To: Design
From: Engineering manager
Subject: Kick-off, three-jaw gear puller

Home mechanics and small repair shops need to draw gears, pulleys and bearings off shafts without hammering. We want a small hand-operated three-jaw puller for them. It is a low-priced tool and cost decides most arguments. Plan for 50,000 a year.

What it must do:

- Grip parts from 15 to 70 mm outside diameter and up to 20 mm wide. Their back face may lie up to 40 mm behind the shaft end, often close to a housing.
- Draw the part right off in one setting.
- Centre on the shaft's 60 degree centre hole, up to DIN 332 size A3.15 (6.7 mm across the mouth).
- Pull 10 kN without permanent set.
- Need no more than 150 N by hand at that pull, on an ordinary 12 or 13 mm spanner 150 mm long.
- Hold its pull when the spanner is let go.
- Let one person set it up: the jaws stay where the hand puts them while the tool is offered up.
- Offer a second, shorter grip for parts near the shaft end. The user may rebuild the tool for this with common spanners.
- Weigh no more than 400 g.

It will lie in damp toolboxes, get oily, and be overloaded by people in a hurry. If it fails, it should bend rather than fly apart.

We are a general hand-tool maker with presses, machining, heat treatment and assembly. Our regular suppliers cover castings, forgings, sheet metal, turned parts, fasteners, mouldings, plating and painting. Tooling is acceptable where the volume pays for it.

Please come back with a layout, the sizing behind it, and a plain statement of anything that falls short.

**Design reasoning**

**What 10 kN does to the tool**

The screw pushes on the shaft with 10 kN and three jaws share the reaction, 10,000 / 3 = 3.3 kN each. I use 3.4 kN, because the arms pull at a slight angle. The screw also carries the spanner's torque.

Travel is the second requirement. The point must start close enough to the hub to reach a shaft end 40 mm in front of the claws. It must finish beyond the claws by the depth it sinks into the centre hole. With a 0.8 mm flat on the tip, that depth is (6.7 − 0.8) / 2 / tan 30° = 5.1 mm.

**How the jaws reach 70 mm across**

Jaws sliding on long hub arms would put the load about 35 mm from the axis. On an arm 7 × 11 mm that is 3,333 × 25.5 / 141 = 600 MPa at the root, too much for a plain toughened steel. Longer, deeper arms also cost mass.

Jaws pivoted straight on the hub are simpler, but width and height are then tied together. With an arm of 71 mm, swinging a claw from 27 to 12 mm outside its pivot dips it by 4 mm, which is awkward beside a housing. The hub would also need three forks.

I choose a pair of flat links between hub and jaw. The hub keeps short solid lugs and the jaw is a solid bar with one hole. While the tool is being set, the claw can be placed for radius and height separately. Under load the arm straightens until the jaw's short arm backs on to the lug, and then it pulls roughly along the line from hub bolt to claw.

The bolts at the hub sit 18 mm from the axis. The links' round ends then pass 12 mm from the axis, clear of the 17 mm boss and its root fillets.

**The forcing screw**

M10 × 1.5 in 42CrMo4, 104 mm long. M8 loses on the point: a nose that passes through its nut thread is 6.6 mm at most and does not fill the 6.7 mm centre hole. The M10 core, 8.16 mm across, carries 10,000 / 52 = 190 MPa. The nose carries 10,000 / 38.5 = 260 MPa.

The lead angle is atan(1.5 / (π × 9.03)) = 3 degrees, against a friction angle of about 10, so the screw holds by itself. I estimate 16 N m dry for thread and point together, which is 16 / 0.15 = 107 N on the spanner.

A 90 degree cone under the 12 mm hexagon stops in a matching seat in the hub. The point is then 77.8 mm from the hub's middle, and the claws are at most about 71 mm from it. That leaves some 6.5 mm to cover the 5.1 mm of sink.

**A hub without milling**

The hub is C45, drop forged, with the parting square to the screw. The trim die shears a flat band 5.5 mm high round boss and lugs. The links bear on this band, so no faces are milled. The bore is drilled, relieved and tapped in one set-up, giving about 10 mm of thread, one diameter. Each lug is 7 mm thick and 11 mm high. Bending at the root is 3,333 × 8.5 / 141 = 200 MPa, before allowing for rounded edges.

**Jaws that bend before they break**

A jaw cut from 8 mm plate would be easy to start with, but it would add more than 50 g to the tool and take it over the mass limit. At 150,000 jaws a year I expect forging dies to pay, but that has still to be costed. I forge them in 42CrMo4 with 8 mm ends and a 5 mm web, and temper them to about 38 HRC so that an overloaded jaw should bend open.

The weakest section is where the web begins, 34 mm from the pivot. It is 5 × 10 mm, with the pull passing about 14 mm from its middle: 3,400 × 14 / 83 + 3,400 / 50 = 640 MPa. Rounded edges and the throat raise the peak to an estimated 750 MPa, against a yield of about 1,050.

The long arm bows outward round the part's rim. The other end carries a square toe facing the opposite way. Refitted end for end, the jaw gives the shorter grip.

**One bolt for six pivots**

Lugs and jaw bosses are both 7 mm thick, so one bolt serves everywhere. The claw's 3.4 kN and the lug's push of up to 2.3 kN put up to 4.5 kN into a pair of links.

The bolt is M5 × 20, class 10.9, with 11 mm of plain shank. Bending is 2,250 × (1.25 + 1.75) / 12.3 = 550 MPa, against 940. If thread ran through the joint, its 4.0 mm core would see about 1,060 MPa and yield. So the bolt is cold headed to our drawing. Holes of 5.3 mm give 0.3 mm of play.

The links are 2.5 mm S355 strip, 12 mm wide, pierced and blanked in a progressive die. Beside the hole they carry 2,250 / (6.7 × 2.5) = 134 MPa. The shank ends 1.5 mm into the far link, where it bears with 2,250 / (5 × 1.5) = 300 MPa, against 355. A jaw boss forged 0.3 mm too thick would leave only 1.2 mm of shank in that link, and 2,250 / (5 × 1.2) = 375 MPa. So the bosses are coined to 7 mm before hardening, at most 0.1 mm over, which keeps the stress to 2,250 / (5 × 1.4) = 321 MPa with all else to size. At 355 MPa the link needs 2,250 / (5 × 355) = 1.27 mm of shank, so boss or lug, near link and shank length may together be 0.23 mm out. Limits for the trimmed lug, the strip and the shank have still to be set within that, or the shank made longer.

The nuts are bought: all-metal lock nuts, ISO 7042. Each is drawn up until the joint drags with about 0.5 N m. An arm weighs about 0.8 N at some 40 mm, or 0.03 N m, so it stays put without a spring.

**Finish**

Hub, jaws, links and bolts are zinc plated, and the jaws are baked afterwards against embrittlement. The screw is blackened and oiled, and its thread is rolled before hardening.

**Putting 23 pieces together**

1. Lay a link on each side of a lug and push the hub bolt through.
2. Slide the jaw between the loose links, claw inward, and fit the outer bolt.
3. Start both nuts and draw them up to the drag. Repeat for the other arms.
4. Oil the screw and run it in, point first, from the side with the seat.

**Check against the brief**

- *Grip 15 to 70 mm: missed below about 30 mm.* The claws close on 15 mm, but the pull pushes them outward once they bear inside the hub bolts' 36 mm circle. I expect friction to hold them down to about 30 mm; below that they can skid off an oily part unless held in. Bolts 7.5 mm from the axis would lie inside the boss. So before release the tool needs a clamp that holds the jaws in on parts under 30 mm, and a pull at 10 kN on oily parts with and without it. On a 15 mm part each claw pushes out with about 3,333 × 10.5 / 70 = 500 N, and the jaws lean in by some 20 degrees, so a plain band would slip off over the claws. How the clamp is to hold on them has still to be worked out, and the model below doesn't have it. The clamp adds cost and weight.
- *Part 20 mm wide: met.* That far from the claw, the jaw's inner edge is still about 9 mm outside the tip.
- *Back face 40 mm behind the shaft end: met.* At 70 mm across, the claws are about 60 mm from the hub's face and the point can draw back to 15 mm, leaving 45 mm. Close to a housing it is limited: the claw needs about 9 mm of room behind a 70 mm part, and more behind a small one. I have still to ask what gap the housings leave; a smaller one needs a thinner claw.
- *Right off in one setting: met.* The stroke is 55.3 mm with the hub's thread fully engaged, against 40 mm, and the point ends 6.5 mm past the claws, against 5.1 mm of sink.
- *Centre hole: met.* The point is 60 degrees and the nose 7 mm.
- *10 kN without set: to be tested.* I expect the jaw to begin yielding at about 14 kN. The far link's hole has less in hand: its bearing stress reaches 355 MPa at 10 × 355 / 300 = 11.8 kN, or at 10 × 355 / 321 = 11.1 kN where the jaw's boss is 0.1 mm over. Until lug, strip and shank have their limits too, it could fall below 10 kN.
- *150 N on a 12 mm spanner: to be tested.* I estimate 107 N on a dry screw.
- *Holds its pull: met, at 3 degrees of lead.* Even oiled, the friction angle is about 6.
- *Jaws stay put: met when new.* The drag fades as the zinc beds in, and the user must draw the nuts up again.
- *Shorter grip: to be tested.* The toe's face lies 36.5 mm from the pivot, against 47 mm for the claw, but its strength is not yet worked out.
- *400 g: not yet shown.* The tool is about 356 g without the clamp. That leaves 44 g for the clamp, whose weight has to be worked out with its design.
- *Damp and oil: to be tested.* The screw depends on its oil.
- *Bends rather than breaks: to be tested.*
- *Cost: not costed.*

Other weak spots:

- Full reach is only 64 mm from the hub's face. Link and jaw together measure 28.5 + 47 = 75.5 mm, so the tool can pass as a 3 inch puller, but that is not its reach.
- Nothing limits the torque, and a heave of about 150 N on a dry screw, or 120 N on an oiled one, can start to bend a jaw. This stays open: if the overload test ends in a break, the screw needs a torque limiter.
- The point is no harder than the rest of the screw. If it flattens in the pulls at 10 kN, it must be hardened.

design.py (build123d, millimetres) builds the pieces and their assembly, and ends with product, the parts list, where each made piece names the folder of its shop programs. Its other words: bodies: what moves as one, the first standing still; joints: a tree, each at 0 in the pose drawn; stops: copies that meet at the end of a range; order: each copy with the way it comes from, and how far; show: about six seconds of the product at work; yearly: how many are made in a year; spec: the ratings, loads, sizes and flows of such a product.

FILE: design.py
"""Three-jaw gear puller, 3 inch."""
from math import asin, cos, degrees, radians, sin, tan

from build123d import *


DRAFT = 5  # of both forgings

# Forcing screw: heights from the end of the head
THREAD_D, PITCH = 10, 1.5  # ISO metric M10
NECK_D = THREAD_D - 0.65 * PITCH  # the blank that the thread is rolled on
HEAD_AF, HEAD_D, HEAD_H, HEAD_CHAMFER = 12, 13.4, 18, 1  # takes a 12 mm spanner
NECK_Z = HEAD_H + (HEAD_D - NECK_D) / 2  # the head's shoulder is a 90 degree cone
THREAD_Z, NOSE_Z, SCREW_L = 22.5, 90, 104
NOSE_D, TIP_D = 7, 0.8
POINT_ANGLE = 60  # fits a DIN 332 centre hole
POINT_L = (NOSE_D - TIP_D) / 2 / tan(radians(POINT_ANGLE / 2))

# Hub
ARMS = 3
BOSS_D, BOSS_H, HUB_EDGE_R = 17, 15, 2
LUG_T, LUG_H, LUG_REACH, LUG_END_R, LUG_ROOT_R = 7, 11, 25, 3, 3
PIVOT_R = 18
SHEAR_H = 5.5  # the trim die shears a flat band round boss and lugs, and the links bear on it
MOUTH_D = 11  # the thread's countersink
SEAT_D = 12  # a countersink in which the shoulder of the screw's head stops
RELIEF_D, RELIEF_L, DRILL_POINT = 10.5, 4.5, 140  # room for the screw's neck and run-out

# Links and pivots
LINK_SPAN, LINK_W, LINK_T = 28.5, 12, 2.5
GRIP = LUG_T + 2 * LINK_T
BOLT_D, BOLT_PITCH, BOLT_L, BOLT_END = 5, 0.8, 20, 0.6  # ISO metric M5, class 10.9; the end is chamfered
BOLT_AF, BOLT_HEAD_H, HEX_D, HEX_CHAMFER = 8, 3.5, 9.6, 0.7  # head as ISO 4014, for an 8 mm spanner
NUT_H, NUT_MOUTH_D = 5, 5.8  # ISO 7042
BOLT_BLANK_D = BOLT_D - 0.65 * BOLT_PITCH
SHANK_L, UNDER_HEAD_R = GRIP - 1, 0.2  # the arm turns on a plain shank that reaches into the far link
BOLT_NECK_Z, BOLT_THREAD_Z = -SHANK_L - BOLT_PITCH / 2, -SHANK_L - BOLT_PITCH
PIVOT_HOLE_D = 5.3  # ISO 273 fine

# Jaw: the pivot is the origin, +Y runs to the claw, +X away from the screw
END_T, EDGE_R = 8, 1.5
BACK_EDGE_R, BACK_OFFSET = 3, 0.1  # the claw's back is rounder than the other edges
WEB_T, WEB_FROM, WEB_TO, WEB_SLANT, RAMP = 5, -23, 34, -8, 2
PAD_D, PAD_EDGE_R = 13, 0.8  # the boss round the pivot, coined as thick as a lug
CLAW_Y, CLAW_TOP, CLAW_ROOT_X, CLAW_TIP_X, CLAW_HOOK, THROAT_R = 47, 55.5, 3, -7, 1.5, 3
TOE_Y, SOLE_Y, TOE_ROOT_X, TOE_TIP_X, TOE_R = -36.5, -43, -0.5, 7.5, 3
HEEL_X, HEEL_R = -10, 5
TRIM, TRIM_L, TRIM_W, TRIM_R, SKIM = 1, 12, 6, 2, 0.2  # the trim die shears the toe's face; it keeps a draft
JAW_CORNERS = [  # x, y and radius of the outline
    (HEEL_X, SOLE_Y, HEEL_R),
    (TOE_TIP_X, SOLE_Y, TOE_R),
    (TOE_TIP_X, TOE_Y + TRIM, 2),
    (TOE_ROOT_X, TOE_Y + TRIM, 2),
    (TOE_ROOT_X, -24, 45),
    (14.5, 17, 90),
    (11, CLAW_TOP, 8),
    (-1.5, CLAW_TOP, 7),
    (CLAW_TIP_X, CLAW_Y, 2),
    (CLAW_ROOT_X, CLAW_Y + CLAW_HOOK, THROAT_R),
    (CLAW_ROOT_X, 24, 80),
    (-11.5, -10, 80),
]
BACK_CORNERS = [(60, -60, 5), *JAW_CORNERS[5:9], (-90, -60, 5)]  # along the claw's round back, and wide of the rest

HUB_Z, SCREW_Z, SCREW_TURN = 49, 11, 30
LEANS = [-7, 15, 6]  # of each jaw, claw outward
NUT_SIDES = [1, -1, 1]  # 1: clockwise, seen from the point


def make_screw():
    with BuildPart() as screw:
        with BuildSketch(Plane.XZ):
            Polygon((0, 0), (HEAD_D / 2 - HEAD_CHAMFER, 0), (HEAD_D / 2, HEAD_CHAMFER), (HEAD_D / 2, HEAD_H),
                    (NECK_D / 2, NECK_Z), (NECK_D / 2, THREAD_Z), (THREAD_D / 2, THREAD_Z),
                    (THREAD_D / 2, NOSE_Z - PITCH), (NOSE_D / 2, NOSE_Z), (NOSE_D / 2, SCREW_L - POINT_L),
                    (TIP_D / 2, SCREW_L), (0, SCREW_L), align=None)
        revolve(axis=Axis.Z)
        with BuildSketch():
            RegularPolygon(HEAD_AF / 2, 6, major_radius=False)
        extrude(amount=SCREW_L, mode=Mode.INTERSECT)
    return screw.part


def rounded(corners):
    with BuildSketch() as outline:
        with BuildLine():
            FilletPolyline([c[:2] for c in corners], radius=[c[2] for c in corners], close=True)
        make_face()
    return outline.sketch


def disc(diameter):
    with BuildSketch() as face:
        Circle(diameter / 2)
    return face.sketch


def forged_layer(outline, height, edge_r):
    """What one die forms of an outline: drafted walls, with a round edge."""
    with BuildPart() as layer:
        extrude(outline, height)
        draft(layer.faces().filter_by(Plane.XY, reverse=True), Plane.XY, DRAFT)
        fillet(layer.edges().group_by(Axis.Z)[-1], edge_r)
    return layer.part


def hub_forging():
    with BuildSketch() as plan:
        Circle(BOSS_D / 2)
        with PolarLocations(LUG_REACH / 2, ARMS):
            Rectangle(LUG_REACH, LUG_T)
        fillet(plan.vertices().sort_by_distance((0, 0, 0))[:2 * ARMS], LUG_ROOT_R)
        fillet(plan.vertices().sort_by_distance((0, 0, 0))[-2 * ARMS:], LUG_END_R)
    with BuildPart() as hub:
        extrude(plan.sketch, SHEAR_H / 2)
        with Locations((0, 0, SHEAR_H / 2)):
            add(forged_layer(plan.sketch, (LUG_H - SHEAR_H) / 2, HUB_EDGE_R))
            add(forged_layer(disc(BOSS_D), (BOSS_H - SHEAR_H) / 2, HUB_EDGE_R))
        mirror(about=Plane.XY)
    return hub.part


def make_hub():
    with BuildPart() as hub:
        add(hub_forging())
        with Locations(Plane.XY.offset(BOSS_H / 2)):
            CounterSinkHole(THREAD_D / 2, MOUTH_D / 2, counter_sink_angle=90)
        with Locations((-Plane.XY).offset(BOSS_H / 2)):
            CounterSinkHole(RELIEF_D / 2, SEAT_D / 2, RELIEF_L, counter_sink_angle=90)
        with Locations((-Plane.XY).offset(BOSS_H / 2 - RELIEF_L)):
            CounterSinkHole(THREAD_D / 2, RELIEF_D / 2, counter_sink_angle=DRILL_POINT)
        with PolarLocations(PIVOT_R, ARMS):
            Cylinder(PIVOT_HOLE_D / 2, 2 * LUG_T, rotation=(90, 0, 0), mode=Mode.SUBTRACT)
    return hub.part


def jaw_forging():
    outline = rounded(JAW_CORNERS)
    back = offset(rounded(BACK_CORNERS), BACK_OFFSET)
    with BuildPart() as jaw:
        add(forged_layer(outline, END_T / 2, EDGE_R))
        add(forged_layer(back, END_T / 2, BACK_EDGE_R), mode=Mode.INTERSECT)
        with BuildSketch(Plane.YZ.rotated((0, 0, WEB_SLANT))):  # the thick ends ramp down to the web
            run = RAMP * WEB_T / (END_T - WEB_T)
            Polygon((WEB_FROM + run, 0), (WEB_TO - run, 0), (WEB_TO + RAMP, END_T / 2), (WEB_FROM - RAMP, END_T / 2), align=None)
        extrude(amount=CLAW_Y, both=True, mode=Mode.SUBTRACT)
        add(forged_layer(outline, WEB_T / 2, EDGE_R))
        add(forged_layer(disc(PAD_D), LUG_T / 2, PAD_EDGE_R))
        with BuildSketch(), Locations((TOE_ROOT_X - SKIM, TOE_Y)):
            RectangleRounded(TRIM_L, TRIM_W, TRIM_R, align=Align.MIN)
        extrude(amount=END_T, taper=-DRAFT, mode=Mode.SUBTRACT)
        mirror(about=Plane.XY)
    return jaw.part


def make_jaw():
    with BuildPart() as jaw:
        add(jaw_forging())
        Hole(PIVOT_HOLE_D / 2)
    return jaw.part


def make_link():
    with BuildPart() as link:
        with BuildSketch():
            SlotCenterToCenter(LINK_SPAN, LINK_W)
            with GridLocations(LINK_SPAN, 0, 2, 1):
                Circle(PIVOT_HOLE_D / 2, mode=Mode.SUBTRACT)
        extrude(amount=LINK_T)
    return link.part


def hexagon(height):
    """An M5 head or nut with chamfered corners."""
    with BuildPart() as body:
        Cylinder(HEX_D / 2, height, align=(Align.CENTER, Align.CENTER, Align.MIN))
        chamfer(body.edges().filter_by(GeomType.CIRCLE), HEX_CHAMFER)
        with BuildSketch():
            RegularPolygon(BOLT_AF / 2, 6, major_radius=False)
        extrude(amount=height, mode=Mode.INTERSECT)
    return body.part


def make_bolt():
    with BuildPart() as bolt:
        add(hexagon(BOLT_HEAD_H))
        with BuildSketch(Plane.XZ):
            Polygon((0, 0), (0, -BOLT_L), (BOLT_D / 2 - BOLT_END, -BOLT_L), (BOLT_D / 2, BOLT_END - BOLT_L), (BOLT_D / 2, BOLT_THREAD_Z),
                    (BOLT_BLANK_D / 2, BOLT_THREAD_Z), (BOLT_BLANK_D / 2, BOLT_NECK_Z), (BOLT_D / 2, -SHANK_L), (BOLT_D / 2, 0), align=None)
        revolve(axis=Axis.Z)
        fillet(bolt.edges().filter_by_position(Axis.Z, 0, 0).filter_by(GeomType.CIRCLE).sort_by(SortBy.RADIUS)[0], UNDER_HEAD_R)
    return bolt.part


def make_nut():
    with BuildPart() as nut:
        add(hexagon(NUT_H))
        with Locations(Plane.XY.offset(NUT_H), -Plane.XY):
            CounterSinkHole(BOLT_D / 2, NUT_MOUTH_D / 2, counter_sink_angle=90)
    return nut.part


def droop(lean):
    x, r = (HEEL_X + HEEL_R, HEEL_R) if lean < 0 else (TOE_TIP_X - TOE_R, TOE_R)
    pivot_z = r + x * sin(radians(lean)) - (SOLE_Y + r) * cos(radians(lean))
    return degrees(asin((HUB_Z - pivot_z) / LINK_SPAN))


# The two pivots of each arm: X along the links, Z along the bolt
INNER = [Rot(0, 0, 360 / ARMS * k) * Pos(PIVOT_R, 0, HUB_Z) * Rot(90, 0, -droop(lean)) for k, lean in enumerate(LEANS)]
OUTER = [pivot * Pos(LINK_SPAN, 0) for pivot in INNER]

if __name__ == "__main__":
    hub, screw, jaw, link, bolt, nut = make_hub(), make_screw(), make_jaw(), make_link(), make_bolt(), make_nut()
    heads = [pivot * Rot(90 + 90 * side, 0, 30) * Pos(0, 0, GRIP / 2) for pivot, side in zip(INNER + OUTER, 2 * NUT_SIDES)]
    assembly = Compound(children=[
        Pos(0, 0, HUB_Z) * hub,  # Hub-1
        Pos(0, 0, SCREW_Z) * Rot(0, 0, SCREW_TURN) * screw,  # Forcing screw-1
        *[pivot * Rot(0, 0, droop(lean) - lean) * jaw for pivot, lean in zip(OUTER, LEANS)],  # Jaw
        *[pivot * Pos(LINK_SPAN / 2, 0, z) * link for pivot in INNER for z in (LUG_T / 2, -GRIP / 2)],  # Link
        *[head * bolt for head in heads[:ARMS]],  # Hub bolt
        *[head * bolt for head in heads[ARMS:]],  # Jaw bolt
        *[head * Pos(0, 0, -GRIP - NUT_H) * nut for head in heads],  # Nut
    ])

# Travel. Links: their slope toward the point. Jaw: its swing outward from square to the links.
# The links' range holds with the jaw nearly out, and the jaw's with level links; each ends on the screw or on the lug
LINK_DOWN, LINK_UP, LINK_PULL = -15.5, 76, 55
JAW_IN, JAW_OUT, JAW_NEARLY_OUT, JAW_PULL = -47.5, 49, 40, 48  # out, the short arm backs on to the lug
HUB_FACE = HUB_Z - BOSS_H / 2 - SCREW_Z  # the face toward the head, on the screw
SCREW_OUT = HUB_FACE + RELIEF_L - NOSE_Z
SEAT_Z = HEAD_H + (HEAD_D - SEAT_D) / 2  # where that face stops
SCREW_IN = HUB_FACE - SEAT_Z  # the point is then 6.5 past the claws
STROKE = NOSE_Z - PITCH - SEAT_Z - BOSS_H + (MOUTH_D - THREAD_D) / 2  # with all of the hub's thread engaged
TURN = 360 / PITCH  # degrees of the screw for a millimetre
PULL, TORQUE = 10000, 16  # rated newtons, and the N m that thread and point take for them
CLAW_LOAD, LINK_LOAD, LUG_LOAD = 3400, 4500, 2300  # newtons in one arm at that pull; the last where the short arm backs on to the lug
YELLOW_ZINC, PALE_ZINC = "#aaa373 zinc steel", "#b8b69e zinc steel"

bodies = {"hub": ["Hub-1"], "screw": ["Forcing screw-1"]}
joints = [{"name": "screw", "type": "screw", "on": "hub", "moves": "screw", "at": [0, 0, HUB_Z], "axis": [0, 0, 1], "pitch": PITCH,
           "range": [SCREW_OUT * TURN, SCREW_IN * TURN], "comes_out": True, "lifted": True}]
stops = [{"joint": "screw", "at": SCREW_IN * TURN, "between": ["Forcing screw-1", "Hub-1"]}]
order, pulls, opened, gripping = [{"put": ["Hub-1"]}], [], {}, {}
for n, (inner, outer, lean, side) in enumerate(zip(INNER, OUTER, LEANS, NUT_SIDES), 1):
    links, jaw, axis = f"links {n}", f"jaw {n}", Plane(inner).z_dir
    level, square = droop(lean), lean - droop(lean)  # the joints' values with level links and a square jaw
    straps, nuts = [f"Link-{2 * n - 1}", f"Link-{2 * n}"], [f"Nut-{n}", f"Nut-{n + ARMS}"]
    bodies |= {links: [*straps, f"Hub bolt-{n}", f"Jaw bolt-{n}", *nuts], jaw: [f"Jaw-{n}"]}
    joints += [  # each nut is drawn up until its pivot drags with about 0.5 N m, and keeps that setting by its own locking thread
        {"name": links, "type": "hinge", "on": "hub", "moves": links, "at": inner.position, "axis": axis, "lifted": True,
         "range": [level + LINK_DOWN, level + LINK_UP], "after": {jaw: square - JAW_NEARLY_OUT}, "holds_by": [straps[0], "Hub-1"]},
        {"name": jaw, "type": "hinge", "on": links, "moves": jaw, "at": outer.position, "axis": axis, "lifted": True,
         "range": [square - JAW_OUT, square - JAW_IN], "after": {links: level}, "holds_by": [straps[0], f"Jaw-{n}"]}]
    stops += [{"joint": joint, "at": at, "between": [f"Jaw-{n}", other]} for joint, at, other in (
        (links, level + LINK_DOWN, "Forcing screw-1"), (links, level + LINK_UP, "Forcing screw-1"),
        (jaw, square - JAW_IN, "Forcing screw-1"), (jaw, square - JAW_OUT, "Hub-1"))]
    order += [  # the jaw goes in while the links are still loose
        {"put": [straps[0]], "from": axis, "travel": 15},
        {"put": [straps[1]], "from": -axis, "travel": 15},
        {"put": [f"Hub bolt-{n}"], "from": -side * axis, "travel": 25},
        {"put": [f"Jaw-{n}"], "from": Plane(outer).x_dir, "travel": 30},
        {"put": [f"Jaw bolt-{n}"], "from": -side * axis, "travel": 25},
        {"put": nuts, "from": side * axis, "travel": 12}]
    claw = Plane(outer * Rot(0, 0, -square) * Pos(CLAW_TIP_X + 3.5, CLAW_Y + 0.8) * Rot(0, 0, -12))  # at the tip, along the line of pull
    lug, taut = Plane(inner * Rot(0, 0, level)), Plane(inner * Rot(0, 0, level + LINK_PULL))
    pulls += [
        {"on": f"Jaw-{n}", "newtons": CLAW_LOAD, "way": claw.y_dir, "at": claw.origin},
        *({"on": strap, "newtons": LINK_LOAD / 2, "way": Plane(outer).x_dir, "at": outer.position} for strap in straps),
        {"on": "Hub-1", "newtons": LINK_LOAD, "way": taut.x_dir, "at": inner.position},
        {"on": "Hub-1", "newtons": LUG_LOAD, "way": -lug.x_dir, "at": inner.position + lug.x_dir * (LUG_REACH - PIVOT_R)}]
    opened |= {links: level + LINK_PULL / 2, jaw: square - JAW_PULL}
    gripping |= {links: level + LINK_PULL}

pivot_bolt = {"folder": "bolt", "material": "bolt steel 23MnB4", "finish": PALE_ZINC,  # the same bolt at all six pivots
              "threads": [{"male": True, "d": BOLT_D, "pitch": BOLT_PITCH, "from": [0, 0, BOLT_THREAD_Z], "to": [0, 0, -BOLT_L]}]}
product = {
    "name": "Three-jaw gear puller",
    "yearly": 50000,
    "pieces": {
        "Hub": {"folder": "hub", "material": "steel C45", "finish": YELLOW_ZINC,
                "threads": [{"male": False, "d": THREAD_D, "pitch": PITCH, "from": [0, 0, RELIEF_L - BOSS_H / 2], "to": [0, 0, BOSS_H / 2]}]},
        "Forcing screw": {"folder": "forcing_screw", "material": "alloy steel 42CrMo4", "finish": "blackened steel",
                          "threads": [{"male": True, "d": THREAD_D, "pitch": PITCH, "from": [0, 0, THREAD_Z], "to": [0, 0, NOSE_Z - PITCH]}]},
        "Jaw": {"folder": "jaw", "material": "alloy steel 42CrMo4", "finish": YELLOW_ZINC},
        "Link": {"folder": "link", "material": "structural steel S355", "finish": YELLOW_ZINC},
        "Hub bolt": pivot_bolt,
        "Jaw bolt": pivot_bolt,
        "Nut": {"bought": f"all-metal lock nut ISO 7042 M{BOLT_D}, class 10", "material": "steel", "finish": PALE_ZINC,
                "threads": [{"male": False, "d": BOLT_D, "pitch": BOLT_PITCH, "from": [0, 0, 0], "to": [0, 0, NUT_H]}]}},
    "bodies": bodies,
    "joints": joints,
    "stops": stops,
    "order": [*order, {"put": ["Forcing screw-1"], "from": [0, 0, -1], "travel": 80}],
    "show": [
        {"move": {"screw": -30 * TURN, **opened}, "seconds": 2},
        {"move": gripping, "seconds": 1},
        {"move": {"screw": (SCREW_IN - 1) * TURN}, "seconds": 3, "steady": True}],
    "spec": {
        "grams": 325,
        # the hand turns a 150 mm spanner, which is no piece of the product
        "work": [{"drive": "screw", "by": "hand", "rated": 1000 * TORQUE, "out": "screw", "travel": STROKE, "newtons": PULL}],
        "loads": [{"on": "Forcing screw-1", "newtons": PULL, "way": [0, 0, -1], "at": [0, 0, SCREW_Z + SCREW_L]},
                  {"joint": "screw", "newton_metres": TORQUE}, *pulls]},
}
